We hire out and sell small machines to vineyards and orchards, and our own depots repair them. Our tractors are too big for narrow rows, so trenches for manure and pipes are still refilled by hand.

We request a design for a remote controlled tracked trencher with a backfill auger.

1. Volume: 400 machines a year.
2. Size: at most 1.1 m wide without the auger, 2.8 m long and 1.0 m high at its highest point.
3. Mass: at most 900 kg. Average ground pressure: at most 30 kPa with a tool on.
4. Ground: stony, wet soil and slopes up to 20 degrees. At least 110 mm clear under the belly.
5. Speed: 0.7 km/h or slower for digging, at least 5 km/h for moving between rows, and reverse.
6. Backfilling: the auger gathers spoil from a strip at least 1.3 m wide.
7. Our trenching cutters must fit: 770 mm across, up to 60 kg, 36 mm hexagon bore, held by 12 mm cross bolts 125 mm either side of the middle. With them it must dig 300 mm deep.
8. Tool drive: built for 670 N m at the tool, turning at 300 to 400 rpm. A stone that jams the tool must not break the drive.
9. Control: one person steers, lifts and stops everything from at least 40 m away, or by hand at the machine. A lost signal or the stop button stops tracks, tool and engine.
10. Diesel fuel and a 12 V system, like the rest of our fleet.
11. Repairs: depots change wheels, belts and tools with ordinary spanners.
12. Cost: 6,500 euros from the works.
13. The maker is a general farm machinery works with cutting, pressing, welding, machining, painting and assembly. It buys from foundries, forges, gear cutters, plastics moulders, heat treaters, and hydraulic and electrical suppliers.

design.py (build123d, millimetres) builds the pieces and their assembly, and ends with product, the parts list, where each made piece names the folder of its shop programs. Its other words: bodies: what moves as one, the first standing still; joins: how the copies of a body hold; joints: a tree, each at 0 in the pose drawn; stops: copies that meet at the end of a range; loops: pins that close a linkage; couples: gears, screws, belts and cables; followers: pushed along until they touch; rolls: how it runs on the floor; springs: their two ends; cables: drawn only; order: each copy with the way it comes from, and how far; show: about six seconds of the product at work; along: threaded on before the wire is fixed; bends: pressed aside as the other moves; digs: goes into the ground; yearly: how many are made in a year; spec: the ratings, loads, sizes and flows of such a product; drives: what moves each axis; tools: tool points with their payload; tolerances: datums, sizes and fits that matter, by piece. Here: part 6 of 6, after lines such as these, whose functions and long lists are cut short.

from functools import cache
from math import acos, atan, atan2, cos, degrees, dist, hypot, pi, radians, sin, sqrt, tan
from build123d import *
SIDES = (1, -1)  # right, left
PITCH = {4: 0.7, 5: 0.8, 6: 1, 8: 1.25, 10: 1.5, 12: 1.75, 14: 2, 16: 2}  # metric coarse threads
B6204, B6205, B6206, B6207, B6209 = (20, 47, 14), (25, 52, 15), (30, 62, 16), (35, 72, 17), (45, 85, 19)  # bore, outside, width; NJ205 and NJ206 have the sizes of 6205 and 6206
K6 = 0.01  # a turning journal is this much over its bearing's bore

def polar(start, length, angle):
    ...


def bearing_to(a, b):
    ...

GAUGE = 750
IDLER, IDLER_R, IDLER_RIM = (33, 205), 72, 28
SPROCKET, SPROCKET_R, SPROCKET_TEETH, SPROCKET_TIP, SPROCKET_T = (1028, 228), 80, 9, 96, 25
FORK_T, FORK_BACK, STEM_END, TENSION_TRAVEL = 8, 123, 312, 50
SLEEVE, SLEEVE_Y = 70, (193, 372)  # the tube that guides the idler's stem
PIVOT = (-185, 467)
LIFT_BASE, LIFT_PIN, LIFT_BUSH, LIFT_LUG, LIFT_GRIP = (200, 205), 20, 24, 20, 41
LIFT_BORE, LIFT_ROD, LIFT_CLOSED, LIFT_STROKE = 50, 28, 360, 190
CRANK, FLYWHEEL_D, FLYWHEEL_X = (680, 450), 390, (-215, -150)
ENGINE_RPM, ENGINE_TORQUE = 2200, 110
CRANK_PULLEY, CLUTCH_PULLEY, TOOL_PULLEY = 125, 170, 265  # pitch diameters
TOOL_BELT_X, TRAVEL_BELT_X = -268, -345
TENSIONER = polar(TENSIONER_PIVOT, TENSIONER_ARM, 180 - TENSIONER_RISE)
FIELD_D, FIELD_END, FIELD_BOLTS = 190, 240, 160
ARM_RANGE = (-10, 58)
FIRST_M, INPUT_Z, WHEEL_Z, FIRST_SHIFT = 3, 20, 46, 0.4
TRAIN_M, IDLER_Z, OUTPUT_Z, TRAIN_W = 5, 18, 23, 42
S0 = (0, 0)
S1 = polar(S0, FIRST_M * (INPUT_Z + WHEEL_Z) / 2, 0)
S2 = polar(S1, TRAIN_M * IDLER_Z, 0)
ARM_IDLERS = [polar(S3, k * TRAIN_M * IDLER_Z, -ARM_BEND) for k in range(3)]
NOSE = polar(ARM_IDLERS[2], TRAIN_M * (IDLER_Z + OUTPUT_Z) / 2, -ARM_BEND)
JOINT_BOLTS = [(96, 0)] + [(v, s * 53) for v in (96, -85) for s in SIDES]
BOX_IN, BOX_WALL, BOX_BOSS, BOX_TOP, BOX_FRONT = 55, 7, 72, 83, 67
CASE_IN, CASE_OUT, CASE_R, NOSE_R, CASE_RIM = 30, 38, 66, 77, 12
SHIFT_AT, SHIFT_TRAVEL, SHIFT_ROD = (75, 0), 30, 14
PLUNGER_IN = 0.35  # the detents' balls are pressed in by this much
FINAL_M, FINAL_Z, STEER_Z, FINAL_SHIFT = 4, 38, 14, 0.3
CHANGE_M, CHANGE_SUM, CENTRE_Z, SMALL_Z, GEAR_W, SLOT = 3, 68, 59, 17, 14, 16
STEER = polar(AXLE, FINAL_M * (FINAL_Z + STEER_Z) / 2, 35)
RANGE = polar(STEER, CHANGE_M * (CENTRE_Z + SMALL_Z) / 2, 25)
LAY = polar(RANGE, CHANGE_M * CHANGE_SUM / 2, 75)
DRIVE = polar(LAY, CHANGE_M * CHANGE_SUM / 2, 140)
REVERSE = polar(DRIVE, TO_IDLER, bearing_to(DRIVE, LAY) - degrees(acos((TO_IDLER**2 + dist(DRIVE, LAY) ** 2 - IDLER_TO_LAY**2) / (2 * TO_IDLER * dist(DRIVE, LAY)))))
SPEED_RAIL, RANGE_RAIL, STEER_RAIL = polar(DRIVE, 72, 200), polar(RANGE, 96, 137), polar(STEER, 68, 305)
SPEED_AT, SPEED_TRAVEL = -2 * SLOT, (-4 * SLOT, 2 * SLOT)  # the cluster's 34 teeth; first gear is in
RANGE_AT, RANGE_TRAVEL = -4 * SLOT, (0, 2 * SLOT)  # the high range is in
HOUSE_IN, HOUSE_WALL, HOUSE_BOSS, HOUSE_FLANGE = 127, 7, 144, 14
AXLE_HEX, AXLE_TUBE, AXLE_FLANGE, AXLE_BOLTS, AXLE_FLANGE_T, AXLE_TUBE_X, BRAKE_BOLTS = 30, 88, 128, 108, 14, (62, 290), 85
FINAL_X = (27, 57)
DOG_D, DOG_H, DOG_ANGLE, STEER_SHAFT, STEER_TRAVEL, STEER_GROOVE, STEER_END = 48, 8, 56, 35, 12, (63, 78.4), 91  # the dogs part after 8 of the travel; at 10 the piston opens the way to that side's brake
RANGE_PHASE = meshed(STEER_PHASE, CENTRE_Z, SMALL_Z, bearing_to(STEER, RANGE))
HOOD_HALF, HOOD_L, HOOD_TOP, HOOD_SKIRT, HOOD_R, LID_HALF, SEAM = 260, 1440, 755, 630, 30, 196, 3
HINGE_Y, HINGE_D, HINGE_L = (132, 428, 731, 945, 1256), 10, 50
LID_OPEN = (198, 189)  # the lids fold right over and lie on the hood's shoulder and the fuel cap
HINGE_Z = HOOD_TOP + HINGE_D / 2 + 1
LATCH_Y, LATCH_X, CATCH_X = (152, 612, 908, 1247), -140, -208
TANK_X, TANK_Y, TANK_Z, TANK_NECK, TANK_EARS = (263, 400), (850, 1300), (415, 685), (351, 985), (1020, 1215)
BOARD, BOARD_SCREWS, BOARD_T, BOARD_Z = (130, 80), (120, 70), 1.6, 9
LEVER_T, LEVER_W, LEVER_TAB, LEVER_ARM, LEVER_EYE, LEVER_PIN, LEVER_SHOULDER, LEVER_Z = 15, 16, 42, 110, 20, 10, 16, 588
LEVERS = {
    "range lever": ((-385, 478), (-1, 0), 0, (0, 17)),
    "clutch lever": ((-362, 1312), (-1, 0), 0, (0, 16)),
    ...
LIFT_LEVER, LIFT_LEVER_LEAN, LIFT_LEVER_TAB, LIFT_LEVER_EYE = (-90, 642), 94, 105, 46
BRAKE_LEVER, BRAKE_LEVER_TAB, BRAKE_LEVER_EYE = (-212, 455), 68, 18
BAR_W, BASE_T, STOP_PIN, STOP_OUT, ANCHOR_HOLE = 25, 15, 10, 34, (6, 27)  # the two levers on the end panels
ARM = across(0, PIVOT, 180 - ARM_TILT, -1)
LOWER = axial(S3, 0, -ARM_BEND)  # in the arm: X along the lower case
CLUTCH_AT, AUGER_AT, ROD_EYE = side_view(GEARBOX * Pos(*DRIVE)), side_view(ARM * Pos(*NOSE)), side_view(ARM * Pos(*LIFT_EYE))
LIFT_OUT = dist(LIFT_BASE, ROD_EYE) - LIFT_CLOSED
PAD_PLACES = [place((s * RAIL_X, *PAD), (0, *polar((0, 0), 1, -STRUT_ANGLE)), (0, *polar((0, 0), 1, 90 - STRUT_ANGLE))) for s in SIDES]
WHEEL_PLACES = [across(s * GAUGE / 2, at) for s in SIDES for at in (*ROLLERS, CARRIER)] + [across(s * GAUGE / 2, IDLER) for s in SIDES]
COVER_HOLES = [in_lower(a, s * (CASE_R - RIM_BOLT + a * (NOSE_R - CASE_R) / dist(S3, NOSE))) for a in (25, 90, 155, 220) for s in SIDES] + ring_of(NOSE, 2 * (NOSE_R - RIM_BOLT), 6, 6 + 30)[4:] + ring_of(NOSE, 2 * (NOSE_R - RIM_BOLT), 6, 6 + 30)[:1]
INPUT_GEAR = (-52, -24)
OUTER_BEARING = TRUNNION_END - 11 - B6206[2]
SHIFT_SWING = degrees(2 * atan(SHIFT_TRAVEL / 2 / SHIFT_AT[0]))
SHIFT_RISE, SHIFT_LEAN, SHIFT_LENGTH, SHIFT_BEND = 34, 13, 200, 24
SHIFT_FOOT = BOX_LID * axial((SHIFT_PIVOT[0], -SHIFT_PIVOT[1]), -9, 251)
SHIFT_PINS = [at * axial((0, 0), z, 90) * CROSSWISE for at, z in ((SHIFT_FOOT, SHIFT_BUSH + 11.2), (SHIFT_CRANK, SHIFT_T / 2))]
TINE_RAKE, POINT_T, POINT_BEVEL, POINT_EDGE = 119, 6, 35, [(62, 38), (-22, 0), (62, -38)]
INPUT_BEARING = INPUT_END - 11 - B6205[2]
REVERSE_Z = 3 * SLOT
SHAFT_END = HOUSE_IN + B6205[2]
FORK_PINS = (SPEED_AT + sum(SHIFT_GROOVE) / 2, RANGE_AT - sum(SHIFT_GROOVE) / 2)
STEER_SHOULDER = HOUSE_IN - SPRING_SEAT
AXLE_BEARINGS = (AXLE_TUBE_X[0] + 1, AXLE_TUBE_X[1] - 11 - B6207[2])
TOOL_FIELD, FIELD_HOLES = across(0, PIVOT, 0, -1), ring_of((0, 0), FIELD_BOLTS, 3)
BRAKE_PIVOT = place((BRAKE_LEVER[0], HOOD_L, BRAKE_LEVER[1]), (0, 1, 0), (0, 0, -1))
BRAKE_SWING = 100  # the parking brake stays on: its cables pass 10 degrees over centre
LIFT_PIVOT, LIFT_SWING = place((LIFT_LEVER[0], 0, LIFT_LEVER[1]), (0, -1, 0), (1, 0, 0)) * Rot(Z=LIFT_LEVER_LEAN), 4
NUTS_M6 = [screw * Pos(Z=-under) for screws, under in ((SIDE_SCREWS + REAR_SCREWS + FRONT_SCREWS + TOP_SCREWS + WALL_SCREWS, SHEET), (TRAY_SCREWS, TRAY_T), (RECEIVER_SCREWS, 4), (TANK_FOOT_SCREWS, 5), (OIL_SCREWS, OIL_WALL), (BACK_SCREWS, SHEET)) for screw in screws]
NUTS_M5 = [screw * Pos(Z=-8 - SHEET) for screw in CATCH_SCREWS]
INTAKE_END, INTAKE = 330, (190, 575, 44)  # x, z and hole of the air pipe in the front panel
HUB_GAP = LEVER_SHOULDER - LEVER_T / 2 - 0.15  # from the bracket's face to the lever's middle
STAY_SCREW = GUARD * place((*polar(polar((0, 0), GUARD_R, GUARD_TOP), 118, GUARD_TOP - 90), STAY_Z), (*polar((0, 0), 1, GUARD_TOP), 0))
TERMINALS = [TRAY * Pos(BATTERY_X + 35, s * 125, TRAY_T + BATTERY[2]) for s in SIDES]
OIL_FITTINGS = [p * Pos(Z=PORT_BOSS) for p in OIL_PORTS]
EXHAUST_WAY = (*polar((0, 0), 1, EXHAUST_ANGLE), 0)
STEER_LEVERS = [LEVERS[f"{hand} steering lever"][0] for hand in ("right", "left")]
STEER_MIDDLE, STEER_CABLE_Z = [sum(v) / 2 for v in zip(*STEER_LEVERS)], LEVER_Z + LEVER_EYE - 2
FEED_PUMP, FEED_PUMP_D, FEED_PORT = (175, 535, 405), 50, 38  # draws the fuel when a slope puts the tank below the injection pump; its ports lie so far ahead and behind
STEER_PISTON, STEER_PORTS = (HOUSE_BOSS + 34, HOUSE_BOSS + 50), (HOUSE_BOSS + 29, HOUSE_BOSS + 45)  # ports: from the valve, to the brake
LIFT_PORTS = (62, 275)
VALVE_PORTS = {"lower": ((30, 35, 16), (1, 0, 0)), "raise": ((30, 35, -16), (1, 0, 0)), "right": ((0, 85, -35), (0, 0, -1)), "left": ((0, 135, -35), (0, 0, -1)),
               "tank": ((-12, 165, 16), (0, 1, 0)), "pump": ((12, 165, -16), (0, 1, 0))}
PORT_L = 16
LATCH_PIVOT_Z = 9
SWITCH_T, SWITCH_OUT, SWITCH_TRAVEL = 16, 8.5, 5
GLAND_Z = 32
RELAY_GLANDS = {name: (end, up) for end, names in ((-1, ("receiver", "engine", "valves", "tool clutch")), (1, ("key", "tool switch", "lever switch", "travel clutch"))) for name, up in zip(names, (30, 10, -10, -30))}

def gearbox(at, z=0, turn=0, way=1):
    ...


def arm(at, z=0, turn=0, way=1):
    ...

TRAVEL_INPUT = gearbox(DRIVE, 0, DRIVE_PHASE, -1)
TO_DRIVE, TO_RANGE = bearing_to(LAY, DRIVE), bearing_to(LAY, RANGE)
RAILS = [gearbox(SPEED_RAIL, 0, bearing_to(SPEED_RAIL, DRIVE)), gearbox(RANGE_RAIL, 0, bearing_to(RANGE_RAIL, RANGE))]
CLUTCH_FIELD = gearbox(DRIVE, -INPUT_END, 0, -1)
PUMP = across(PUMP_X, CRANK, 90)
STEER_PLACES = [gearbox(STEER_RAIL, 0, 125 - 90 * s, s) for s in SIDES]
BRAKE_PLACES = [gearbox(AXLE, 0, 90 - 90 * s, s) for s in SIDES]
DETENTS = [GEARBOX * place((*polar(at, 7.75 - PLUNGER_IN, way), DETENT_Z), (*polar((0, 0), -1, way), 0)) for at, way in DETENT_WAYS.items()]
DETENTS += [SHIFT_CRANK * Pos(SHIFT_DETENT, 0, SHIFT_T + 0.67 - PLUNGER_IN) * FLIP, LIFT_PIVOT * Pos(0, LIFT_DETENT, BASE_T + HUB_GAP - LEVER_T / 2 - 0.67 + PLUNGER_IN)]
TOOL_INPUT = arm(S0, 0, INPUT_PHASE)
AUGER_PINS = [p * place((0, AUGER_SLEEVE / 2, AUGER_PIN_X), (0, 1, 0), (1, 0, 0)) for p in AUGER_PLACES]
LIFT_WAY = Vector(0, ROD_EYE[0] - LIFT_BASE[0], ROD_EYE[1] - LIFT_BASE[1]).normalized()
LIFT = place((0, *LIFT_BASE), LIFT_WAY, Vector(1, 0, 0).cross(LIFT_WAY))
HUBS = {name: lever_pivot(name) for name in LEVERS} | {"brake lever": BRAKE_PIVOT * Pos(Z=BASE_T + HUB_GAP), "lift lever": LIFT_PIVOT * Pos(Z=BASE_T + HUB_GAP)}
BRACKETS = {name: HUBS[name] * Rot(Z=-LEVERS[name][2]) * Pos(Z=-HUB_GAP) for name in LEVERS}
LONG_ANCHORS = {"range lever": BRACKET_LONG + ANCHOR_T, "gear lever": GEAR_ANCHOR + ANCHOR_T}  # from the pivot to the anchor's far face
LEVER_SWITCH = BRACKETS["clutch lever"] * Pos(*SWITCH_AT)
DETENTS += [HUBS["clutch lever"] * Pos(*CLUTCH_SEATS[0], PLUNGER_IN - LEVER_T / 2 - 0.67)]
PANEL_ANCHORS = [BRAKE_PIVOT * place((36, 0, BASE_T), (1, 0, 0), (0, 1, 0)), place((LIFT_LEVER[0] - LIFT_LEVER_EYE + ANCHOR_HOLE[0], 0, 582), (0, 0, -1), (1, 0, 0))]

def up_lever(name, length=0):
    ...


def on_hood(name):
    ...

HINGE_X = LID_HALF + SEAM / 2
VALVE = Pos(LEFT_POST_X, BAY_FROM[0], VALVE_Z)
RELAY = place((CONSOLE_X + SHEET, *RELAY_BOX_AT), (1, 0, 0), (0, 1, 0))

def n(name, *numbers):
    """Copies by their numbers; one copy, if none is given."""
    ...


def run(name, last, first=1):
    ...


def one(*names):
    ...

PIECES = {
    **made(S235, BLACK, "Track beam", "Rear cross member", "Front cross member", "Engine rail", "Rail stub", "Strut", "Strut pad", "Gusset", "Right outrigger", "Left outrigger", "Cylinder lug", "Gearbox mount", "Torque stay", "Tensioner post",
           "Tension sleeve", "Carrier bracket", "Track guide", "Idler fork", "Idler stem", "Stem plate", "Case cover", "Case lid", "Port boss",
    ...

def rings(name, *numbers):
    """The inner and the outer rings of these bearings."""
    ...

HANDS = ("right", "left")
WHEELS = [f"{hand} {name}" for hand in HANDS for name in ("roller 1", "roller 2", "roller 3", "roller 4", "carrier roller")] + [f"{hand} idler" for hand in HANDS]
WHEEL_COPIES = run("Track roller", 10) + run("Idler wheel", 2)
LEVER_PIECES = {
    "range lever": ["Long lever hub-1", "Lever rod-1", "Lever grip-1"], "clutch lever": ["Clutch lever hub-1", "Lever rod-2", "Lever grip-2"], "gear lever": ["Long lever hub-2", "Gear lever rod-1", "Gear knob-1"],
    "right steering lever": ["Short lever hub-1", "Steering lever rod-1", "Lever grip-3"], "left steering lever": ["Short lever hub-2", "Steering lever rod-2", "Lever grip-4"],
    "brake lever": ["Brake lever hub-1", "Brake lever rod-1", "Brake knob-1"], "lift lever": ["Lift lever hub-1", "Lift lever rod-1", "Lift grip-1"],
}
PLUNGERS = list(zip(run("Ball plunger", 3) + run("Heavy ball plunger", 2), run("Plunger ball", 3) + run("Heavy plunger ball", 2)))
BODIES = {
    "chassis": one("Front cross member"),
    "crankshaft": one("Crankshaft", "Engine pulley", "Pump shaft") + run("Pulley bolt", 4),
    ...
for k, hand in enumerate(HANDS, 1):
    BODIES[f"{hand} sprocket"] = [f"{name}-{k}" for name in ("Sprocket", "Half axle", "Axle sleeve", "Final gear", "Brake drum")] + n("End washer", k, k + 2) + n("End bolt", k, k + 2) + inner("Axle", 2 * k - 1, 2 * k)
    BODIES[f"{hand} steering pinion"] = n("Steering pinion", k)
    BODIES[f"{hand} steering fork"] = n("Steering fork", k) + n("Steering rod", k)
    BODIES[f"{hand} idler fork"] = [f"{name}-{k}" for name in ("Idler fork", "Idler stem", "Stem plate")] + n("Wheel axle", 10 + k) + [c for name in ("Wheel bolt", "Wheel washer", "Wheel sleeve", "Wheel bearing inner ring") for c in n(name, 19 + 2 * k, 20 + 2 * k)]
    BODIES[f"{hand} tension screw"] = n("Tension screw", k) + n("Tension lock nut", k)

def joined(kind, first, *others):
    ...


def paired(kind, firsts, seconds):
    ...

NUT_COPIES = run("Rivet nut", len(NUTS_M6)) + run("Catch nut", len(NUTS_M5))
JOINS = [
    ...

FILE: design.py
    *joined("press", "Case lid-1", "Shift bush-1"), *joined("press", "Shift lever-1", "Shift knob-1", n("Spring pin", 3, 4)), *joined("press", "Shift bush-1", "Shift seal-1"),
    *paired("press", one("Lift barrel", "Lift rod"), run("Lift pin", 2)), *paired("snap", run("Lift pin", 2) * 2, run("Circlip", 4)),
    *joined("press", "Water hopper-1", "Steam hose-1"), *joined("clamp", "Steam hose-1", "Hose clip-1"),
]

RIGHT, LEFT, UP, DOWN, FRONT, BACK = (1, 0, 0), (-1, 0, 0), (0, 0, 1), (0, 0, -1), (0, 1, 0), (0, -1, 0)
OUT = (RIGHT, LEFT)


def spot(where, *point):
    return tuple(round(v, 3) for v in (where * Pos(*point or (0, 0, 0))).position)


def way(where, *direction):
    return tuple(round(v, 6) for v in (where * Pos(*direction)).position - where.position)


def hinge(name, on, at, axis=RIGHT, **more):
    return {"name": name, "type": "hinge", "on": on, "moves": name, "at": at, "axis": axis, **more}


def slide(name, on, at, axis, travel, **more):
    return {"name": name, "type": "slide", "on": on, "moves": name, "at": at, "axis": axis, "range": travel, **more}


def geared(follows, drive, ratio, *between):
    return {"follows": follows, "drive": drive, "ratio": ratio, "between": between}


def pulled(follows, drive, ratio):
    return {"follows": follows, "drive": drive, "ratio": ratio, "cable": True}


JOINTS = [
    hinge("crankshaft", "chassis", (0, *CRANK)),
    hinge("tensioner", "chassis", (TOOL_BELT_X, *TENSIONER)),
    *(hinge(name, "chassis", spot(gearbox(at))) for name, at in (("travel input", DRIVE), ("layshaft", LAY), ("range shaft", RANGE), ("steering shaft", STEER))),
    hinge("reverse idler", "chassis", spot(gearbox(REVERSE, REVERSE_Z))),
    slide("speed cluster", "travel input", spot(gearbox(DRIVE, SPEED_AT)), RIGHT, SPEED_TRAVEL),
    slide("range cluster", "range shaft", spot(gearbox(RANGE, RANGE_AT)), RIGHT, RANGE_TRAVEL),
    slide("speed rail", "chassis", spot(RAILS[0]), RIGHT, SPEED_TRAVEL, holds_by=["Plunger ball-1", "Speed rail-1"]),
    slide("range rail", "chassis", spot(RAILS[1]), RIGHT, RANGE_TRAVEL, holds_by=["Plunger ball-2", "Range rail-1"]),
    hinge("arm", "chassis", (0, *PIVOT), range=ARM_RANGE),
    hinge("lift barrel", "chassis", (0, *LIFT_BASE)),
    slide("lift rod", "lift barrel", (0, *ROD_EYE), tuple(LIFT_WAY), (-LIFT_OUT, LIFT_STROKE - LIFT_OUT)),
    hinge("tool input", "arm", (0, *PIVOT)),
    slide("sliding pinion", "tool input", spot(arm(S0, INPUT_GEAR[1])), LEFT, (0, SHIFT_TRAVEL)),
    hinge("shift lever", "arm", spot(SHIFT_FOOT), way(SHIFT_FOOT, *UP), range=(0, SHIFT_SWING), holds_by=["Plunger ball-3", "Shift crank-1"]),
    *(slide(f"detent {k}", on, spot(p), way(p, *DOWN), (-PLUNGER_IN, 2 - PLUNGER_IN)) for k, (p, on) in enumerate(zip(DETENTS, ("chassis", "chassis", "arm", "chassis", "chassis")), 1)),
    slide("switch plunger", "chassis", spot(LEVER_SWITCH, 0, 0, SWITCH_T / 2), way(LEVER_SWITCH, *RIGHT), (0, SWITCH_TRAVEL)),
    *(hinge(name, "arm", spot(arm(at))) for name, at in zip(("first shaft", "second shaft", "idler gear 1", "idler gear 2", "idler gear 3", "auger"), (S1, S2, *ARM_IDLERS, NOSE))),
    *(hinge(name, name + " fork" if "idler" in name else "chassis", spot(p)) for name, p in zip(WHEELS, WHEEL_PLACES)),
    *(hinge(name, "chassis", spot(HUBS[name]), way(HUBS[name], *UP), range=swing, holds_by=["Heavy plunger ball-2", "Clutch lever hub-1"] if name == "clutch lever" else "hand") for name, (*_, swing) in LEVERS.items()),  # gear and range lever are held by their rails' detents, through the cables
    hinge("brake lever", "chassis", spot(HUBS["brake lever"]), FRONT, range=(0, BRAKE_SWING)),
    hinge("lift lever", "chassis", spot(HUBS["lift lever"]), BACK, range=(-LIFT_SWING, LIFT_SWING), holds_by=["Heavy plunger ball-1", "Lift lever hub-1"]),
    *(hinge(f"latch {k}", "rear lid" if k < 3 else "front lid", (LATCH_X, y, HOOD_TOP + LATCH_PIVOT_Z), FRONT, range=(0, 100), holds_by=[f"Latch base-{k}", f"Latch lever-{k}"]) for k, y in enumerate(LATCH_Y, 1)),
    hinge("rear lid", "chassis", (HINGE_X, HINGE_Y[1], HINGE_Z), FRONT, range=(0, LID_OPEN[0]), after={"latch 1": 100, "latch 2": 100}),
    hinge("front lid", "chassis", (HINGE_X, HINGE_Y[3], HINGE_Z), FRONT, range=(0, LID_OPEN[1]), after={"latch 3": 100, "latch 4": 100}),
]
COUPLES = [
    # The couples give first gear in the high range, with both clutches, both steering dogs and the tool's pinion in. Other gears, the neutrals and a released side turning on its shaft are left out
    {"follows": "travel input", "drive": "crankshaft", "between": ["Clutch pulley-1", "Engine pulley-1"], "belt": "Travel belt-1"},
    {"follows": "tool input", "drive": "crankshaft", "between": ["Tool pulley-1", "Engine pulley-1"], "belt": "Tool belt-1"},
    geared("layshaft", "travel input", -17 / 51, "Fixed gear 51-1", "Speed sleeve-1"),
    geared("reverse idler", "layshaft", -43 / SMALL_Z, "Reverse idler-1", "Fixed gear 43-2"),
    geared("range shaft", "layshaft", -1, "Ring gear 34-2", "Fixed gear 34-1"),
    geared("steering shaft", "range shaft", -SMALL_Z / CENTRE_Z, "Centre gear-1", "Range pinion-1"),
    geared("first shaft", "tool input", -INPUT_Z / WHEEL_Z, "First wheel-1", "Sliding pinion-1"),
    geared("second shaft", "first shaft", -1, "Train gear-2", "Train gear-1"),
    geared("idler gear 1", "second shaft", -1, "Idler gear-1", "Train gear-2"),
    geared("idler gear 2", "idler gear 1", -1, "Idler gear-2", "Idler gear-1"),
    geared("idler gear 3", "idler gear 2", -1, "Idler gear-3", "Idler gear-2"),
    geared("auger", "idler gear 3", -IDLER_Z / OUTPUT_Z, "Output gear-1", "Idler gear-3"),
    geared("speed cluster", "speed rail", 1, "Speed sleeve-1", "Speed fork-1"),
    geared("range cluster", "range rail", 1, "Range sleeve-1", "Range fork-1"),
    geared("sliding pinion", "shift lever", SHIFT_TRAVEL / SHIFT_SWING, "Sliding pinion-1", "Shift pin-1"),
    pulled("speed rail", "gear lever", SPEED_TRAVEL[1] / LEVERS["gear lever"][3][1]),
    pulled("range rail", "range lever", RANGE_TRAVEL[1] / LEVERS["range lever"][3][1]),
]
# The steering, brake and lift levers have no couple: their cables end inside bought units
FOLLOWERS = [{"joint": f"detent {k}", "between": [PLUNGERS[k - 1][1], f"{name}-1"], "toward": -1} for k, name in enumerate(("Speed rail", "Range rail", "Shift crank", "Lift lever hub", "Clutch lever hub"), 1)]
FOLLOWERS += [{"joint": "switch plunger", "between": one("Switch plunger", "Clutch lever hub"), "toward": -1}]
STOPS = [{"joint": name.lower(), "at": at, "between": [f"{name}-1", f"{name} cap-{k}"]} for name, travel in (("Speed rail", SPEED_TRAVEL), ("Range rail", RANGE_TRAVEL)) for at, k in zip(travel, (2, 1))]
STOPS += [{"joint": "brake lever", "at": at, "between": ["Brake lever hub-1", f"Stop pin-{k}"]} for k, at in enumerate((0, BRAKE_SWING), 1)]
for k, (hand, s) in enumerate(zip(HANDS, SIDES), 1):
    JOINTS += [
        hinge(f"{hand} sprocket", "chassis", (s * GAUGE / 2, *SPROCKET)),
        slide(f"{hand} steering pinion", "steering shaft", spot(gearbox(STEER, s * FINAL_X[1])), OUT[k - 1], (0, STEER_TRAVEL)),
        slide(f"{hand} steering fork", "chassis", spot(gearbox(STEER_RAIL, s * HOUSE_BOSS)), OUT[k - 1], (0, STEER_TRAVEL)),
        slide(f"{hand} idler fork", "chassis", (s * GAUGE / 2, SLEEVE_Y[0], IDLER[1]), BACK, (-TENSION_TRAVEL, 1)),
        {"name": f"{hand} tension screw", "type": "screw", "on": "chassis", "moves": f"{hand} tension screw", "at": (s * GAUGE / 2, SLEEVE_Y[1], IDLER[1]), "axis": FRONT, "pitch": PITCH[16], "range": (0, 360 * TENSION_TRAVEL / PITCH[16])},  # the taut track ends it, and 38 more are in reserve as that stretches; the lock nut turns with the screw
    ]
    COUPLES += [
        geared(f"{hand} sprocket", "steering shaft", -STEER_Z / FINAL_Z, f"Final gear-{k}", f"Steering pinion-{k}"),
        geared(f"{hand} steering pinion", f"{hand} steering fork", 1, f"Steering pinion-{k}", f"Steering fork-{k}"),
        *({"follows": name, "drive": f"{hand} sprocket", "between": [copy, f"Sprocket-{k}"], "belt": f"Rubber track-{k}"} for name, copy in zip(WHEELS, WHEEL_COPIES) if name.startswith(hand)),
    ]
    FOLLOWERS.append({"joint": f"{hand} idler fork", "between": [f"Stem plate-{k}", f"Tension screw-{k}"], "pushed": True})


def put(copies, side=None, travel=60, **more):
    return {"put": [copies] if isinstance(copies, str) else copies, **({"from": side, "travel": travel} if side else {}), **more}


def each(side, travel, *copies):
    """One after the other, from the same side."""
    return [put(c, side, travel) for c in copies]


def group(name, *steps):
    return {"group": name, "steps": [s for step in steps for s in (step if isinstance(step, list) else [step])]}


def both(name, *numbers):
    """The two rings of a bearing."""
    return [c for pair in zip(*rings(name, *numbers)) for c in pair]


def scaled(direction, length):
    return tuple(round(v * length, 3) for v in direction)


def opposite(direction):
    return scaled(direction, -1)


ARM_BACK, ARM_UP, NOSE_WAY = way(ARM, 1, 0, 0), way(ARM, 0, 1, 0), way(ARM * LOWER, 1, 0, 0)
STRUT_DOWN = way(PAD_PLACES[0], *UP)


def wheel(k):
    return group(f"wheel {k}", put(WHEEL_COPIES[k - 1]), put(both("Wheel", 2 * k), LEFT, 30), put(f"Wheel axle-{k}", RIGHT, 120),
                 each(RIGHT, 30, both("Wheel", 2 * k - 1), f"Wheel sleeve-{2 * k - 1}", f"Wheel seal-{2 * k - 1}"), each(LEFT, 30, f"Wheel sleeve-{2 * k}", f"Wheel seal-{2 * k}"))


def idler_unit(k):
    return group(f"idler {k}", put(f"Idler fork-{k}"), each(FRONT, 20, f"Idler stem-{k}", f"Stem plate-{k}"), put(f"@wheel {10 + k}", BACK, 120),
                 *(each(side, 35, f"Wheel washer-{j}", f"Wheel bolt-{j}") for j, side in enumerate(OUT, 19 + 2 * k)))


def axle_unit(k):
    out, back = OUT[k - 1], OUT[2 - k]
    return group(f"axle {k}", put(f"Axle housing-{k}"), put(both("Axle", 2 * k - 1), back, 25), put(f"Half axle-{k}", out, 280), each(out, 130, both("Axle", 2 * k), f"Axle sleeve-{k}", f"Axle seal-{k}"))


def half_with_axle(k):
    out, back = OUT[k - 1], OUT[2 - k]
    return [put(f"@axle {k}", out, 130), put(run("Axle housing screw", 3 * k, 3 * k - 2), out, 35), each(back, 70, f"Final gear-{k}", f"End washer-{k + 2}", f"End bolt-{k + 2}")]


def steering_cylinder(k):
    return each(OUT[k - 1], 110, [f"Steering cylinder-{k}", f"Steering rod-{k}"], n("Steering cylinder screw", 2 * k - 1, 2 * k))


def flat(steps):
    return [s for step in steps for s in (flat(step) if isinstance(step, list) else [step])]


def lever(name):
    hub, rod, _ = LEVER_PIECES[name]
    return group(name, put(hub), put(rod, way(HUBS[name], 0, 1, 0), 15))


def lever_on(name, *path):
    return [put(f"@{name}", path=path), put(f"Lever pivot screw-{list(HUBS).index(name) + 1}", way(HUBS[name], *UP), 32), put(LEVER_PIECES[name][2], way(up_lever(name), *UP), 65)]


def auger_half(k, name):
    return group(f"auger {k}", put(f"Auger tube-{k}"), put(f"Auger sleeve-{k}", OUT[2 - k], 40), each(OUT[k - 1], 620, *run(name, 3)))


BENCH = flat([
    [wheel(k) for k in range(1, 13)], idler_unit(1), idler_unit(2), axle_unit(1), axle_unit(2), [lever(name) for name in LEVER_PIECES], auger_half(1, "Right flight"), auger_half(2, "Left flight"),
    group("speed cluster", put("Speed sleeve-1"), each(LEFT, 40, "Ring gear 34-1", "Ring gear 25-1")),
    group("range cluster", put("Range sleeve-1"), each(RIGHT, 40, "Ring gear 34-2", "Ring gear 51-1")),
    group("speed rail", put("Speed rail-1"), put("Speed fork-1", LEFT, 200), put("Spring pin-1", way(RAILS[0], 0, 1, 0), 35)),
    group("range rail", put("Range rail-1"), put("Range fork-1", LEFT, 200), put("Spring pin-2", way(RAILS[1], 0, 1, 0), 35)),
    group("input shaft", put("Travel input shaft-1"), put("@speed cluster", RIGHT, 220), put(both("Gearbox", 6), LEFT, 110), put("@speed rail", way(RAILS[0], -1, 0, 0), 60)),
    group("range shaft", put("Range shaft-1"), put("Range pinion-1", RIGHT, 160), put("Pinion spring pin-1", way(gearbox(RANGE, 0, RANGE_PHASE), 0, 1, 0), 50), put("@range cluster", LEFT, 120), put(both("Gearbox", 3), LEFT, 20),
          put("@range rail", way(RAILS[1], -1, 0, 0), 70)),
    # The three shafts go into the left half in mesh and stand on the fixture's pegs, which take the force when the last bearings are pressed on from outside
    group("change gears", put("Layshaft-1"), put(both("Gearbox", 4), LEFT, 20), each(RIGHT, 290, "End spacer-1", "Fixed gear 43-1", "Long spacer-1", "Fixed gear 34-1", "Long spacer-2", "Fixed gear 17-1", "Short spacer-1", "Fixed gear 51-1", "Short spacer-2", "Fixed gear 43-2", "Wide spacer-1"),
          put(both("Gearbox", 2), RIGHT, 20), put("@range shaft", way(gearbox(LAY, 0, TO_RANGE), 1, 0, 0), 150), put("@input shaft", way(gearbox(LAY, 0, TO_DRIVE), 1, 0, 0), 100)),
    group("steering shaft", put("Steering shaft-1"), each(RIGHT, 165, "Centre gear-1", "Steering pinion-1", "Steering spring-1", "Spring seat-1"), each(LEFT, 165, "Steering pinion-2", "Steering spring-2", "Spring seat-2"),
          put(run("Steering fork", 2), way(gearbox(STEER, 0, bearing_to(STEER, STEER_RAIL)), 1, 0, 0), 45)),
    group("reverse idler", put("Reverse idler-1"), put("Reverse bush-1", LEFT, 40)),
    group("right half", put("Right gearbox half-1"), flat(half_with_axle(1)), each(LEFT, 120, "@reverse idler", "Reverse pin-1")),
    group("travel gearbox", put("Left gearbox half-1"), flat(half_with_axle(2)), put(run("Dowel", 2), RIGHT, 20), each(LEFT, 35, "Input housing-1", run("Input housing bolt", 4), both("Steering", 2)),
          put("@change gears", RIGHT, 420), put("@steering shaft", RIGHT, 400), steering_cylinder(2), put("@right half", RIGHT, 260), put(run("Gearbox screw", 8), RIGHT, 150),
          each(RIGHT, 35, both("Steering", 1), both("Gearbox", 1), both("Gearbox", 5), n("Bearing cap", 1, 2, 3, 11), run("Cap bolt", 12) + run("Cap bolt", 44, 41), one("Filler plug", "Oil plug", "Drain plug")), steering_cylinder(1),
          each(LEFT, 35, n("Bearing cap", 4, 5, 6), run("Cap bolt", 24, 13)),
          each(RIGHT, 90, one("Speed rail cap", "Range rail cap"), run("Cap plug", 2)), each(LEFT, 125, ["Speed rail cap-2", "Range rail cap-2"], one("Speed cable guide", "Range cable guide"), "Input seal-1"),
          [put(list(PLUNGERS[k]), way(DETENTS[k], *DOWN), 20) for k in (0, 1)],
          put("Clutch key-1", way(TRAVEL_INPUT, 1, 0, 0), 15), each(LEFT, 110, one("Clutch pulley", "Clutch field"), "Clutch washer-1", "Clutch bolt-1"), put("Collar screw-1", UP, 20)),
    group("tool clutch", put(one("Tool clutch", "Tool clutch field")), each(LEFT, 60, "Tool pulley-1", run("Tool pulley bolt", 6)), each(RIGHT, 20, "Guard back-1", run("Field bolt", 3))),
    [group(f"idler gear {k}", put(f"Idler gear-{k}"), put(both("Idler", 2 * k - 1), LEFT, 20), each(RIGHT, 35, f"Middle spacer-{k}", both("Idler", 2 * k))) for k in (1, 2, 3)],
    [group(f"nose {k}", put(f"Nose housing-{k}"), put(both("Output", k), OUT[k - 1], 25), put(f"Output seal-{k}", OUT[2 - k], 20)) for k in (1, 2)],
    [group(f"bracket {k}", put(f"Trunnion bracket-{k}"), put(f"Trunnion bush-{k}", OUT[k - 1], 55)) for k in (1, 2)],
    group("tool input shaft", put("Tool input shaft-1"), put(both("Input", 1), LEFT, 100)),
    group("left trunnion", put("Left trunnion-1"), put("@tool input shaft", RIGHT, 240), put("Trunnion seal-1", LEFT, 80)),
    group("right trunnion", put("Right trunnion-1"), put(both("Pinion", 1), LEFT, 25)),
    group("shift crank", put("Shift crank-1"), put("Shift pin-1", opposite(ARM_UP), 15)),
    group("case lid", put("Case lid-1"), each(ARM_UP, 50, "Shift bush-1", "Shift seal-1", "Shift lever-1"), put("@shift crank", opposite(ARM_UP), 20), [put(f"Spring pin-{k}", way(pin, *UP), 30) for k, pin in enumerate(SHIFT_PINS, 3)],
          each(ARM_UP, 25, ["Ball plunger-3", "Plunger ball-3"], "Breather-1"), put("Shift knob-1", way(SHIFT_FOOT, cos(radians(SHIFT_LEAN)), 0, sin(radians(SHIFT_LEAN))), 25)),
    group("tine", put("Tine shank-1"), put("Tine point-1", way(ARM * LOWER, *polar((0, 0), 1, TINE_RAKE + 90), 0), 15)),
    # Each shaft's left end stands on the anvil while its right bearing is pressed on; the caps follow
    group("arm", put("Upper gear case-1"), put("Lift bush-2", RIGHT, 25), put("First wheel-1", path=[scaled(LEFT, 20), scaled(ARM_UP, 170)]), put("Train gear-2", path=[scaled(ARM_BACK, -70), scaled(ARM_UP, 150)]),
          put("Train gear-1", path=[scaled(ARM_BACK, -20), scaled(ARM_UP, 150)]), put("Sliding pinion-1", path=[scaled(LEFT, 32), scaled(ARM_UP, 130)]),
          put(n("Long spacer", 3, 4), LEFT, 60), put("Long spacer-5", RIGHT, 60), put(run("Arm shaft", 2), LEFT, 160), each(LEFT, 30, both("Arm", 1), both("Arm", 2)),
          each(RIGHT, 30, both("Arm", 3), both("Arm", 4), n("Bearing cap", 9, 10), run("Cap bolt", 40, 33)), each(LEFT, 30, n("Bearing cap", 7, 8), run("Cap bolt", 32, 25)),
          each(LEFT, 240, "@left trunnion", run("Trunnion bolt", 6)), each(RIGHT, 30, "@right trunnion", run("Trunnion bolt", 12, 7)), put("Trunnion end cap-1", RIGHT, 70),
          put("@case lid", ARM_UP, 80), put(run("Lid bolt", 6), ARM_UP, 30), each(ARM_BACK, 35, n("Dowel", 3, 4), "Lower gear case-1", run("Joint bolt", len(JOINT_BOLTS))),
          put(run("Idler spacer", 3), RIGHT, 80), put("@idler gear 1", path=[scaled(NOSE_WAY, 45), scaled(RIGHT, 70)]),
          each(RIGHT, 70, "@idler gear 2", "@idler gear 3", "Output gear-1", run("Idler spacer", 6, 4), "Case cover-1", run("Cover screw", len(COVER_HOLES)), "Drain plug-2"), put(run("Idler pin", 3), LEFT, 85),
          each(RIGHT, 30, run("End washer", 8, 6), run("End bolt", 8, 6)), each(LEFT, 230, "Output shaft-1", "@nose 1", run("Nose screw", 6)), each(RIGHT, 160, "@nose 2", run("Nose screw", 12, 7)),
          put("@tine", RIGHT, 60), put(run("Tine bolt", 2), LEFT, 30), put("@bracket 1", RIGHT, 50), put("@bracket 2", LEFT, 200), put("Pulley key-1", way(TOOL_INPUT, 1, 0, 0), 15)),
    group("engine", put(one("Engine block", "Crankshaft", "Water hopper", "Silencer")), each(LEFT, 190, "Engine pulley-1", run("Pulley bolt", 4)), each(RIGHT, 35, one("Pump body", "Pump shaft"), run("Pump screw", 2))),
    group("steam hose", put("Steam hose-1"), put("Hose clip-1", RIGHT, 25)),
    group("upper frame", put("Lintel-2"), each(DOWN, 20, run("Middle post", 2), n("Post foot", 3, 4)), each(BACK, 20, one("Left rear top rail", "Right rear top rail", "Battery rail"), "Lintel-1"),
          put("Right rear post-1", BACK, 50), each(DOWN, 20, one("Left rear post", "Corner stub"), run("Post foot", 2)), each(FRONT, 50, one("Left front top rail", "Right front top rail", "Tank rail"), "Lintel-3", one("Right front post", "Left front post")),
          each(LEFT, 20, run("Console arm", 2), "Console rail-1"), put(run("Tray arm", 2), RIGHT, 50), put("Guard stay-1", BACK, 20),
          [put(copy, way(at, *UP), 14) for copy, at in zip(NUT_COPIES, NUTS_M6 + NUTS_M5)], put("Valve bank-1", FRONT, 20), put(run("Valve bolt", 2), BACK, 60)),
    group("oil tank", put("Oil tank shell-1"), put("Oil tank end-1", RIGHT, 10), put("Oil tank end-2", LEFT, 10), each(UP, 20, "Port boss-1", "Oil filler-1"), each(DOWN, 20, "Port boss-2", "Hose union-1"), each(BACK, 20, "Port boss-3", "Hose union-2")),
    group("right hood side", put("Right hood side-1"), each(UP, 20, one("Rear lid"), "Front lid-1", *([f"Hinge pin half-{k}", f"Hinge eye half-{k}"] for k in range(1, 6)), *([f"Latch base-{k}", f"Latch lever-{k}"] for k in range(1, 5))),
          put(run("Latch rivet", 8), UP, 20), each(RIGHT, 20, "Battery shelf-1", n("Guard screw", 3, 4)), put(n("Guard nut", 3, 4), LEFT, 20),
          each(RIGHT, 20, one("Fuel tank", "Fuel cap"), run("Tank bolt", 2)), put(run("Tank nut", 2), LEFT, 15)),
    group("left hood side", put("Left hood side-1"), put(run("Ledge nut", 5), DOWN, 10)),
    group("console top", put("Console top-1"), each(DOWN, 40, run("Lever bracket", 4) + one("Clutch lever bracket"), run("Long cable anchor", 2) + one("Steering cable anchor")),
          each(way(LEVER_SWITCH, *UP), 30, one("Lever switch", "Switch plunger"), run("Switch screw", 2)), flat([lever_on(name, scaled(BACK, 6), scaled(UP, 60)) if "steering" in name else lever_on(name, scaled(DOWN, 170)) for name in LEVERS]), put(list(PLUNGERS[4]), way(DETENTS[4], *DOWN), 20)),
    group("guard", put("Guard side-1"), put("Guard rim-1", RIGHT, 10)),
    group("console wall", put("Console wall-1"), put("Console floor-1", DOWN, 30), put("Floor screw-1", LEFT, 20), put("Floor nut-1", RIGHT, 15), put("Relay box-1", RIGHT, 20), put(run("Relay box screw", 4), LEFT, 20), each(RIGHT, 45, "Driver board-1", run("Board screw", 4), "Relay box lid-1", run("Relay box screw", 8, 5)),
          each(BACK, 20, "@guard", run("Guard screw", 2)), put(run("Guard nut", 2), FRONT, 15)),
    group("rear panel", put("Rear panel-1"), each(BACK, 20, ["Lift lever base-1", "Panel cable anchor-2"], n("Stop pin", 3, 4)), lever_on("lift lever", scaled(BACK, 20)), put(list(PLUNGERS[3]), FRONT, 30)),
    group("front panel", put("Front panel-1"), each(FRONT, 20, "Brake lever base-1", "Panel cable anchor-1", run("Stop pin", 2)), lever_on("brake lever", scaled(FRONT, 20)), put("Brake cable screw-1", FRONT, 15), put("Air cleaner-1", FRONT, 35), put(run("Cleaner bolt", 2), BACK, 20)),
])
LINE = flat([
    put(run("Track beam", 2)), each(UP, 80, run("Tension sleeve", 2), "Front cross member-1", "Rear cross member-1", run("Engine rail", 2), run("Carrier bracket", 2)), put(run("Tension plate", 2), UP, 80),
    each(BACK, 30, run("Rail stub", 2), "Cylinder lug-1", run("Strut", 2)), put(run("Strut pad", 2), opposite(STRUT_DOWN), 20), put(run("Gearbox mount", 2) + one("Torque stay"), FRONT, 70), put("Tensioner post-1", UP, 20),
    each(RIGHT, 20, "Gusset-1", "Right outrigger-1"), each(LEFT, 20, "Gusset-2", "Left outrigger-1"), put("Lift bush-1", RIGHT, 25),
    [[group(f"tension screw {k}", put(f"Tension screw-{k}"), put(f"Tension lock nut-{k}", BACK, 105)), put(f"@tension screw {k}", FRONT, 85), put(f"@idler {k}", BACK, 200)] for k in (1, 2)],
    put("@travel gearbox", FRONT, 200), [put(f"Mount screw-{k}", path=[scaled(OUT[k > 3], 45), scaled(DOWN if k in (3, 4) else UP, 150)]) for k in range(1, 7)], put("Torque stay screw-1", RIGHT, 150),
    [each(OUT[k - 1], 110, [f"Brake plate-{k}", f"Brake drum-{k}"], run("Brake screw", 4 * k, 4 * k - 3)) + [put(f"Sprocket-{k}", path=[scaled(OUT[k - 1], 25), scaled(UP, 150)])] + each(OUT[k - 1], 40, f"End washer-{k}", f"End bolt-{k}") for k in (1, 2)],
    [put(f"@wheel {k}", UP if k % 5 == 0 else DOWN, 120) for k in range(1, 11)], put(run("Track guide", 8), DOWN, 60),
    [each(side, 35, n("Wheel washer", *range(k, 21, 2)), n("Wheel bolt", *range(k, 21, 2)) + run("Guide bolt", 8 * k, 8 * k - 7)) for k, side in enumerate(OUT, 1)],
    [put(f"Rubber track-{k}", in_place="wound") for k in (1, 2)],  # endless: levered on with the idlers run in
    put("@arm", opposite(STRUT_DOWN), 60), put(run("Bracket bolt", 8), STRUT_DOWN, 40),
    put(one("Lift barrel", "Lift rod"), way(LIFT, 1, 0, 0), 100), put(run("Lift pin", 2), RIGHT, 55), put(run("Circlip", 2), RIGHT, 15), put(n("Circlip", 3, 4), LEFT, 15),
    put("@engine", UP, 400), each(DOWN, 90, run("Engine washer", 4), run("Engine bolt", 4)),
    put("@upper frame", path=[scaled(UP, 25), scaled(FRONT, 65), scaled(RIGHT, 46), scaled(UP, 560)]), put(run("Post bolt", 4), DOWN, 75),
    each(LEFT, 100, "@tool clutch", "End washer-5", "End bolt-5", run("Guard back screw", 2)),
    put("Tool belt-1", in_place="wound"), put("Travel belt-1", in_place="wound"),  # endless: the tool belt lies 50 slack until its tensioner is on, so the engine can slide forward to take the travel belt
    each(LEFT, 100, one("Tensioner arm", "Tensioner roller"), "Tensioner bolt-1"),
    put("@oil tank", UP, 180), put(run("Oil tank screw", 2), LEFT, 20), put(n("Oil tank screw", 3, 4), RIGHT, 20),
    each(UP, 15, "Radio receiver-1", run("Receiver screw", 2)), each(RIGHT, 20, "Battery tray-1", run("Tray screw", 2)), put("Battery-1", path=[scaled(UP, 40), scaled(RIGHT, 200)]), each(UP, 45, run("Battery clamp", 2), one("Plus terminal", "Minus terminal")), put("Clamp bolt-1", RIGHT, 20), put("Clamp bolt-2", LEFT, 20),
    put("@left hood side", LEFT, 70), each(UP, 20, run("Latch catch", 4), run("Catch screw", 4)),

    put("@console wall", LEFT, 240), put(run("Console screw", 9, 6), LEFT, 20), put("Stay screw-1", way(STAY_SCREW, *UP), 15), put("@console top", path=[scaled(LEFT, 8), scaled(UP, 150)]), put(run("Console screw", 5) + run("Ledge screw", 5), UP, 150), put(n("Side screw", 4, 5, 6), LEFT, 20),
    put(one("Key switch", "Tool switch", "Emergency stop button", "Throttle"), path=[scaled(LEFT, 50), scaled(UP, 200)]),
    put("Key switch nut-1", path=[scaled(RIGHT, 110), scaled(UP, 100)]), put(one("Tool switch nut", "Stop button nut", "Throttle nut"), path=[scaled(RIGHT, 45), scaled(BACK, 45), scaled(RIGHT, 65), scaled(UP, 100)]),
    put("@right hood side", UP, 400), put(run("Side screw", 3) + run("Tank foot screw", 2), RIGHT, 250), put("@steam hose", path=[scaled(LEFT, 26), scaled(UP, 60)]),
    put("@rear panel", path=[scaled(BACK, 12), scaled(UP, 220)]), put(run("Panel screw", 5), BACK, 20), put("Tail pipe-1", EXHAUST_WAY, 130), put("Pipe bolt-1", path=[scaled(DOWN, 110), scaled(BACK, 100), scaled(RIGHT, 400)]), each(FRONT, 40, "@front panel", run("Panel screw", 12, 6)),
    [[put(f"@auger {k}", OUT[k - 1], 120), put(f"Auger bolt-{k}", way(AUGER_PINS[k - 1], *UP), 75), put(f"Auger nut-{k}", way(AUGER_PINS[k - 1], *DOWN), 25)] for k in (1, 2)],
])


def lead(d, finish, *corners, start="chassis", end="chassis", bend=3.4):
    """A cable, hose or control cable along corners, bent to so many diameters; its ends ride on the bodies named."""
    line = [Vector(p) for p in corners]
    runs = [(b - a).normalized() for a, b in zip(line, line[1:])]
    through = [[start, line[0], runs[0]]]
    for corner, into, out in zip(line[1:], runs, runs[1:]):
        reach = bend * d * tan(radians(into.get_angle(out)) / 2)
        through += [["chassis", corner - into * reach, into], ["chassis", corner + out * reach, out]]
    through.append([end, line[-1], runs[-1]])
    return {"d": d, "finish": finish, "through": [[body, [round(v, 1) for v in at], [round(v, 3) for v in run]] for body, at, run in through]}


def port(name, out=0):
    at, side = VALVE_PORTS[name]
    return spot(VALVE, *(Vector(at) + Vector(side) * (PORT_L + out)))


BOARD_TERMINALS = {"receiver": (-28, 33), "engine": (-3, -30), "valves": (-34, -31), "tool clutch": (12, -34), "key": (60, 18), "tool switch": (27, 31), "lever switch": (-2, 31), "travel clutch": (24, -33)}
TERMINAL_TOP = BOARD_Z + 12


def from_board(name, y):
    """From its terminal on the driver board through a gland, and along the console's wall to y."""
    (end, up), (u, v) = RELAY_GLANDS[name], BOARD_TERMINALS[name]
    x, start, z = spot(RELAY, u + end * max(abs(up - v), 20), up, GLAND_Z)
    return [spot(RELAY, u, v, TERMINAL_TOP), (x, start, z), (x, y, z)]


def from_long_lever(name, out):
    """From the lever's eye through its anchor, and so far on."""
    return [spot(HUBS[name], 8, -LEVER_ARM, 0), spot(BRACKETS[name], LONG_ANCHORS[name] + out, -LEVER_ARM, HUB_GAP)]


def behind(name, side=0, out=0):
    """A terminal on the back of a switch in the hood's side, and so far off it."""
    return spot(on_hood(name), side * 4, 0, -34 - out)


def steering_cable(k):
    """From the lever's eye over the clutch and back beside the engine to its valve's override."""
    (x, y), turn, lane, section = STEER_LEVERS[k], 1075 + 15 * k, -138 + 20 * k, spot(VALVE, 30, VALVE_PORTS[HANDS[k]][0][1], 0)
    return lead(5, BLACK_PVC, (x, y + LEVER_W / 2, STEER_CABLE_Z), (x, turn, STEER_CABLE_Z), (lane, turn, STEER_CABLE_Z), (lane, 900, 596), (lane, 420, 596), (lane + 8, 330, 545), (lane + 8, section[1], 545), (lane + 8, *section[1:]), section, start=f"{HANDS[k]} steering lever")


def brake_hose(k):
    """From a steering cylinder's sequence port to that side's wheel cylinder."""
    rise, end = spot(STEER_PLACES[k], 0, 70, STEER_PORTS[1]), spot(BRAKE_PLACES[k], 0, 61, AXLE_TUBE_X[1] - 6)
    return lead(6, HOSE, spot(STEER_PLACES[k], 0, 28, STEER_PORTS[1]), rise, (rise[0], *end[1:]), end)


def from_panel_lever(k, start, side, out):
    return [start, *(spot(PANEL_ANCHORS[k], side * ANCHOR_HOLE[0], ANCHOR_HOLE[1], z) for z in (-8, out))]


RED_PVC, BLACK_PVC, HOSE = "red plastic", "black plastic", "black rubber"
POSTS = [spot(p, -14, 0, 15) for p in TERMINALS]
SPEED_END, RANGE_END = (spot(rail, 0, 0, pin - 2) for rail, pin in zip(RAILS, FORK_PINS))
BRAKE_CABLE_AT = spot(BRAKE_PIVOT, 4, BRAKE_LEVER_EYE, BASE_T + ANCHOR_HOLE[1])
PARKING_CAMS = [spot(p, 18 * s, 62, AXLE_TUBE_X[1]) for p, s in zip(BRAKE_PLACES, SIDES)]
STEER_INLETS = [[spot(p, 0, out, STEER_PORTS[0]) for out in (146, 28)] for p in STEER_PLACES]

# Supply. Battery, 12 V 80 Ah: 35 mm2 to the starter (250 A) and back from the block; the engine's generator charges it there (14 A).
# Switched 12 V, 17 A at most: the 30 A fuse in the plus terminal, stop button, key switch, the driver board's 20 A fuse. The key's radio, hand and start lines each enter the board through a 0.5 A resettable fuse.
# The stop button so cuts the starter, the run solenoid, every valve and both clutches: their spring brakes stop the auger and, with both clusters in gear, the tracks, and the load check holds the arm.
# Driver board: seven low-side switches. They work the raise, lower, left and right coils (2 A each, eight cores to the valve bank's plug), the run solenoid
# (1.5 A; its cable also has the core to the starter's relay and the board's 2.5 mm2 return to the block), and the travel and the tool clutch (4 A each, two cores).
# Key at radio: the receiver (12 V 0.1 A, nine cores) sets all seven, and a lost signal drops them as the stop button does. Key at hand: the receiver is dead, and run solenoid and clutches are set.
# Either way a clutch takes hold only with its own switch on (the clutch lever's, the tool switch; four cores each), and the key's start contact passes both switches' off contacts.
# Oil, 9 l/min at 140 bar whenever the engine runs: tank, pump, valve bank, lift and steering cylinders, tank; each steering cylinder feeds its side's brake once the dogs are out.
# Fuel: tank, tap, the engine's feed pump, its filter.
# Leads and hoses are tied to the frame; the ties are left out
CABLES = [
    lead(12, RED_PVC, POSTS[0], (228, 590, 626), (228, 590, 490), (175, 440, 420), (165, 365, 425), (165, 365, 370)),
    lead(12, BLACK_PVC, POSTS[1], (228, 340, 626), (228, 340, 470), (150, 340, 430), (88, 340, 430)),
    lead(4, RED_PVC, spot(TERMINALS[0], -14, -28, 15), (240, 562, 602), (205, 500, 640), (205, 316, 640), (-110, 316, 640), (-110, 420, 708), (-110, 1090, 708), (-195, 1134, 700), behind("stop", 1)),
    lead(4, RED_PVC, behind("stop", -1), behind("stop", -1, 24), (-202, 1070, 704), behind("key", 1, 24), behind("key", 1)),
    lead(4, RED_PVC, (146, 362, 488), (178, 362, 488), (178, 300, 470), (140, 300, 348), (140, 343, 348)),
    lead(8, BLACK_PVC, *from_board("key", 785), (-400, 785, 592), (-236, 785, 592), (-236, 785, 668), (-165, 785, 668), behind("key", -1, 61), behind("key", -1)),
    lead(3, RED_PVC, spot(RELAY, *BOARD_TERMINALS["key"], TERMINAL_TOP), spot(RELAY, 48, -6, TERMINAL_TOP + 5), spot(RELAY, 43, -30, TERMINAL_TOP)),  # its feed core, to the supply terminal
    lead(6, BLACK_PVC, *from_board("tool switch", 900), (-400, 900, 590), (-236, 900, 590), (-236, 960, 640), (-170, 1010, 680), behind("tool", 0, 56), behind("tool")),
    lead(6, BLACK_PVC, *from_board("lever switch", 1280), (-420, 1280, 440), (-268, 1280, 440), spot(LEVER_SWITCH, 66, 0, SWITCH_T / 2), spot(LEVER_SWITCH, 40, 0, SWITCH_T / 2)),
    lead(6, BLACK_PVC, *from_board("travel clutch", 1268), (-420, 1268, 420), (-300, 1268, 420), spot(CLUTCH_FIELD, 103, 0, -5), spot(CLUTCH_FIELD, 60, 0, -5)),
    lead(8, BLACK_PVC, *from_board("receiver", 335), (-400, 335, 592), (-220, 345, 592), (-190, 345, 655), (232, 345, 660), (232, 640, 660), (238, 640, 470), (238, 673, 470)),
    lead(8, BLACK_PVC, *from_board("engine", 310), (-400, 310, 585), (-160, 310, 585), (-100, 362, 610), (130, 362, 610), (130, 362, 498)),
    lead(3, BLACK_PVC, spot(RELAY, *BOARD_TERMINALS["engine"], TERMINAL_TOP), spot(RELAY, 26, -22, TERMINAL_TOP + 5), spot(RELAY, 49, -36, TERMINAL_TOP)),  # its return core, to the supply terminal
    lead(8, BLACK_PVC, *from_board("valves", 270), (-400, 270, 577), (-180, 270, 577), spot(VALVE, 0, 150, 102)),
    lead(6, BLACK_PVC, *from_board("tool clutch", 110), (-400, 110, 598), (-218, 110, 598), spot(TOOL_FIELD, *polar((0, 0), 160, -30), 218), spot(TOOL_FIELD, *polar((0, 0), FIELD_D / 2, -30), 218)),
    lead(19, HOSE, spot(OIL_FITTINGS[1], 0, 0, 22), (143, 1330, 505), (189, 1236, 515), (185, 900, 515), spot(PUMP, 0, -125, 45), spot(PUMP, 0, -58, 45)),
    lead(13, HOSE, spot(PUMP, 0, 58, 45), spot(PUMP, 0, 108, 45), (145, 572, 600), (145, 930, 600), (-127, 930, 575), (-127, 380, 575), (-168, 300, 459), port("pump")),
    lead(13, HOSE, port("tank"), (-192, 290, 491), (-143, 400, 675), spot(OIL_FITTINGS[2], 0, 0, 22)),
    lead(10, HOSE, port("raise"), (-85, 77, 459), (-70, 60, 330), (72, 60, 330), (84, 140, 222), spot(LIFT, 0, 46, LIFT_PORTS[0]), end="lift barrel"),
    lead(10, HOSE, port("lower"), (-70, 77, 491), (-40, 20, 400), (70, -20, 400), (80, -100, 330), (84, -65, 280), spot(LIFT, 0, 46, LIFT_PORTS[1]), end="lift barrel"),
    lead(10, HOSE, port("right"), (-180, 127, 345), (-127, 215, 300), (-127, 925, 300), (-60, 935, 400), (173, 935, 400), *STEER_INLETS[0]),
    lead(10, HOSE, port("left"), (-180, 177, 365), (-127, 235, 322), (-127, 900, 322), (-173, 980, 352), *STEER_INLETS[1]),
    brake_hose(0), brake_hose(1),
    lead(40, HOSE, (INTAKE[0], HOOD_L - 25, INTAKE[1]), (INTAKE[0], INTAKE_END, INTAKE[1])),
    lead(8, HOSE, (TANK_X[0] + 40, 1255, TANK_Z[0] - 22), (TANK_X[0] + 40, 1255, 360), (208, 1255, 360), (208, 880, 372), (190, 660, 385), spot(Pos(FEED_PUMP), 0, 2 * FEED_PORT, 0), spot(Pos(FEED_PUMP), 0, FEED_PORT, 0)),
    lead(8, HOSE, spot(Pos(FEED_PUMP), 0, -FEED_PORT, 0), spot(Pos(FEED_PUMP), 0, -FEED_PORT - 15, 0), (205, 445, 390), (205, 200, 400), (170, 200, 400)),
    lead(5, BLACK_PVC, (-248, 505, 700), (-200, 505, 700), (-200, 376, 700), (132, 376, 700), (132, 480, 640), (132, 480, 539)),
    # Control cables; those of gear, range and lift push as well as pull. Their fittings at the levers are left out
    lead(5, BLACK_PVC, *from_long_lever("gear lever", 200), (-300, 988, 478), (-300, *SPEED_END[1:]), SPEED_END, start="gear lever", end="speed rail", bend=10),
    lead(5, BLACK_PVC, *from_long_lever("range lever", 25), (-235, 440, 478), (-185, 440, 500), (-185, 440, 656), (-185, 930, 656), (-240, 1020, 560), (-240, 1020, RANGE_END[2]), (-240, *RANGE_END[1:]), RANGE_END, start="range lever", end="range rail", bend=10),
    steering_cable(0), steering_cable(1),
    *(lead(5, BLACK_PVC, *from_panel_lever(0, BRAKE_CABLE_AT, -s, out), (s * 240, 1400, z), (s * 240, y + 26, z), (x, y + 26, z), (x, y, z), start="brake lever") for s, out, (x, y, z) in zip(SIDES, (78, 60), PARKING_CAMS)),
    lead(5, BLACK_PVC, *from_panel_lever(1, spot(HUBS["lift lever"], -BAR_W / 2, LIFT_LEVER_EYE, 0), -1, 37), (-141, 52, 545), (-155, 52, 510), start="lift lever"),
]


def working(turned_by, seconds, moves=None):
    sprocket = turned_by * CRANK_PULLEY / CLUTCH_PULLEY * SMALL_Z / 51 * SMALL_Z / CENTRE_Z * STEER_Z / FINAL_Z
    return {"move": {"crankshaft": -turned_by, "roll": radians(sprocket) * SPROCKET_R, **(moves or {})}, "seconds": seconds, "steady": True}


def steering(hand, share):
    return {f"{hand} steering lever": share * sum(LEVERS[f"{hand} steering lever"][3]), f"{hand} steering fork": share * STEER_TRAVEL}


# Bearing journals are held to k6: each shaft's bearing, and a z on each of its journals
JOURNALS = {name: {"features": [{"at": ((size[0] + K6) / 2, 0, z), "size": "js6"} for z in places]} for name, size, *places in (
    *((name, B6205, 5 - SHAFT_END, SHAFT_END - 5) for name in ("Layshaft", "Range shaft", "Steering shaft")), ("Travel input shaft", B6205, 5 - SHAFT_END, INPUT_BEARING + 5),
    ("Half axle", B6207, *(z + 5 for z in AXLE_BEARINGS)), ("Tool input shaft", B6206, -BOX_IN - 5, OUTER_BEARING + 5), ("Arm shaft", B6205, -BOX_IN - 5, BOX_IN + 5), ("Output shaft", B6209, -CASE_IN - 5, CASE_IN + 5))}

product = {
    "name": "Remote controlled tracked trencher robot with backfill auger",
    "yearly": 400,
    "pieces": PIECES,
    "bodies": BODIES,
    "joins": JOINS,
    "joints": JOINTS,
    "couples": COUPLES,
    "followers": FOLLOWERS,
    "stops": STOPS,
    "loops": [{"between": ["lift rod", "arm"], "at": (0, *ROD_EYE), "axis": RIGHT}],
    "drives": [
        {"joint": "crankshaft", "by": ["Engine block-1", "Crankshaft-1"], "rated": ENGINE_TORQUE, "peak": 125, "speed": 6 * ENGINE_RPM},
        {"joint": "arm", "by": ["Lift barrel-1", "Lift rod-1"], "rated": 3000, "peak": 3600, "speed": 27, "brake": True},
        *({"joint": f"{hand} steering fork", "by": [f"Steering cylinder-{k}", f"Steering rod-{k}"], "rated": 3600, "peak": 4300, "speed": 60} for k, hand in enumerate(HANDS, 1)),
    ],
    "tools": [{"on": "Output shaft-1", "at": (0, *AUGER_AT), "payload_kg": 60}],
    "springs": [{"copy": f"Steering spring-{k}", "from": ["steering shaft", spot(gearbox(STEER, s * STEER_SHOULDER))], "to": [f"{hand} steering pinion", spot(gearbox(STEER, s * STEER_END))]} for k, (hand, s) in enumerate(zip(HANDS, SIDES), 1)],
    "bends": [["Steam hose-1", "Rear lid-1"]],
    "rolls": {"along": FRONT, "wheels": []},
    "digs": run("Right flight", 3) + run("Left flight", 3) + one("Tine point", "Tine shank"),
    "cables": CABLES,
    "order": BENCH + LINE,
    "show": [working(2400, 1), working(6000, 1.5, {"arm": 36}), working(10800, 2), working(12000, 0.5, steering("right", 1)),
             working(13200, 0.5, steering("right", 0) | steering("left", 1)), working(16200, 1.25, {"arm": 0} | steering("left", 0))],
    "tolerances": {"together": [["Right gearbox half", "Left gearbox half"]], **JOURNALS},
    "spec": {
        "grams": 800000,
        "volts": 12,
        "rpm": ENGINE_RPM,
        # The tracks slip on the soil before the travel gears see more than this, on one side or shared by both; the auger takes the engine's whole torque, the arm the cylinder's at the relief valve's setting
        "loads": [*({"joint": f"{hand} sprocket", "newton_metres": 650} for hand in HANDS), {"joint": "auger", "newton_metres": 670}, {"joint": "arm", "newton_metres": 3600}],
    },
}
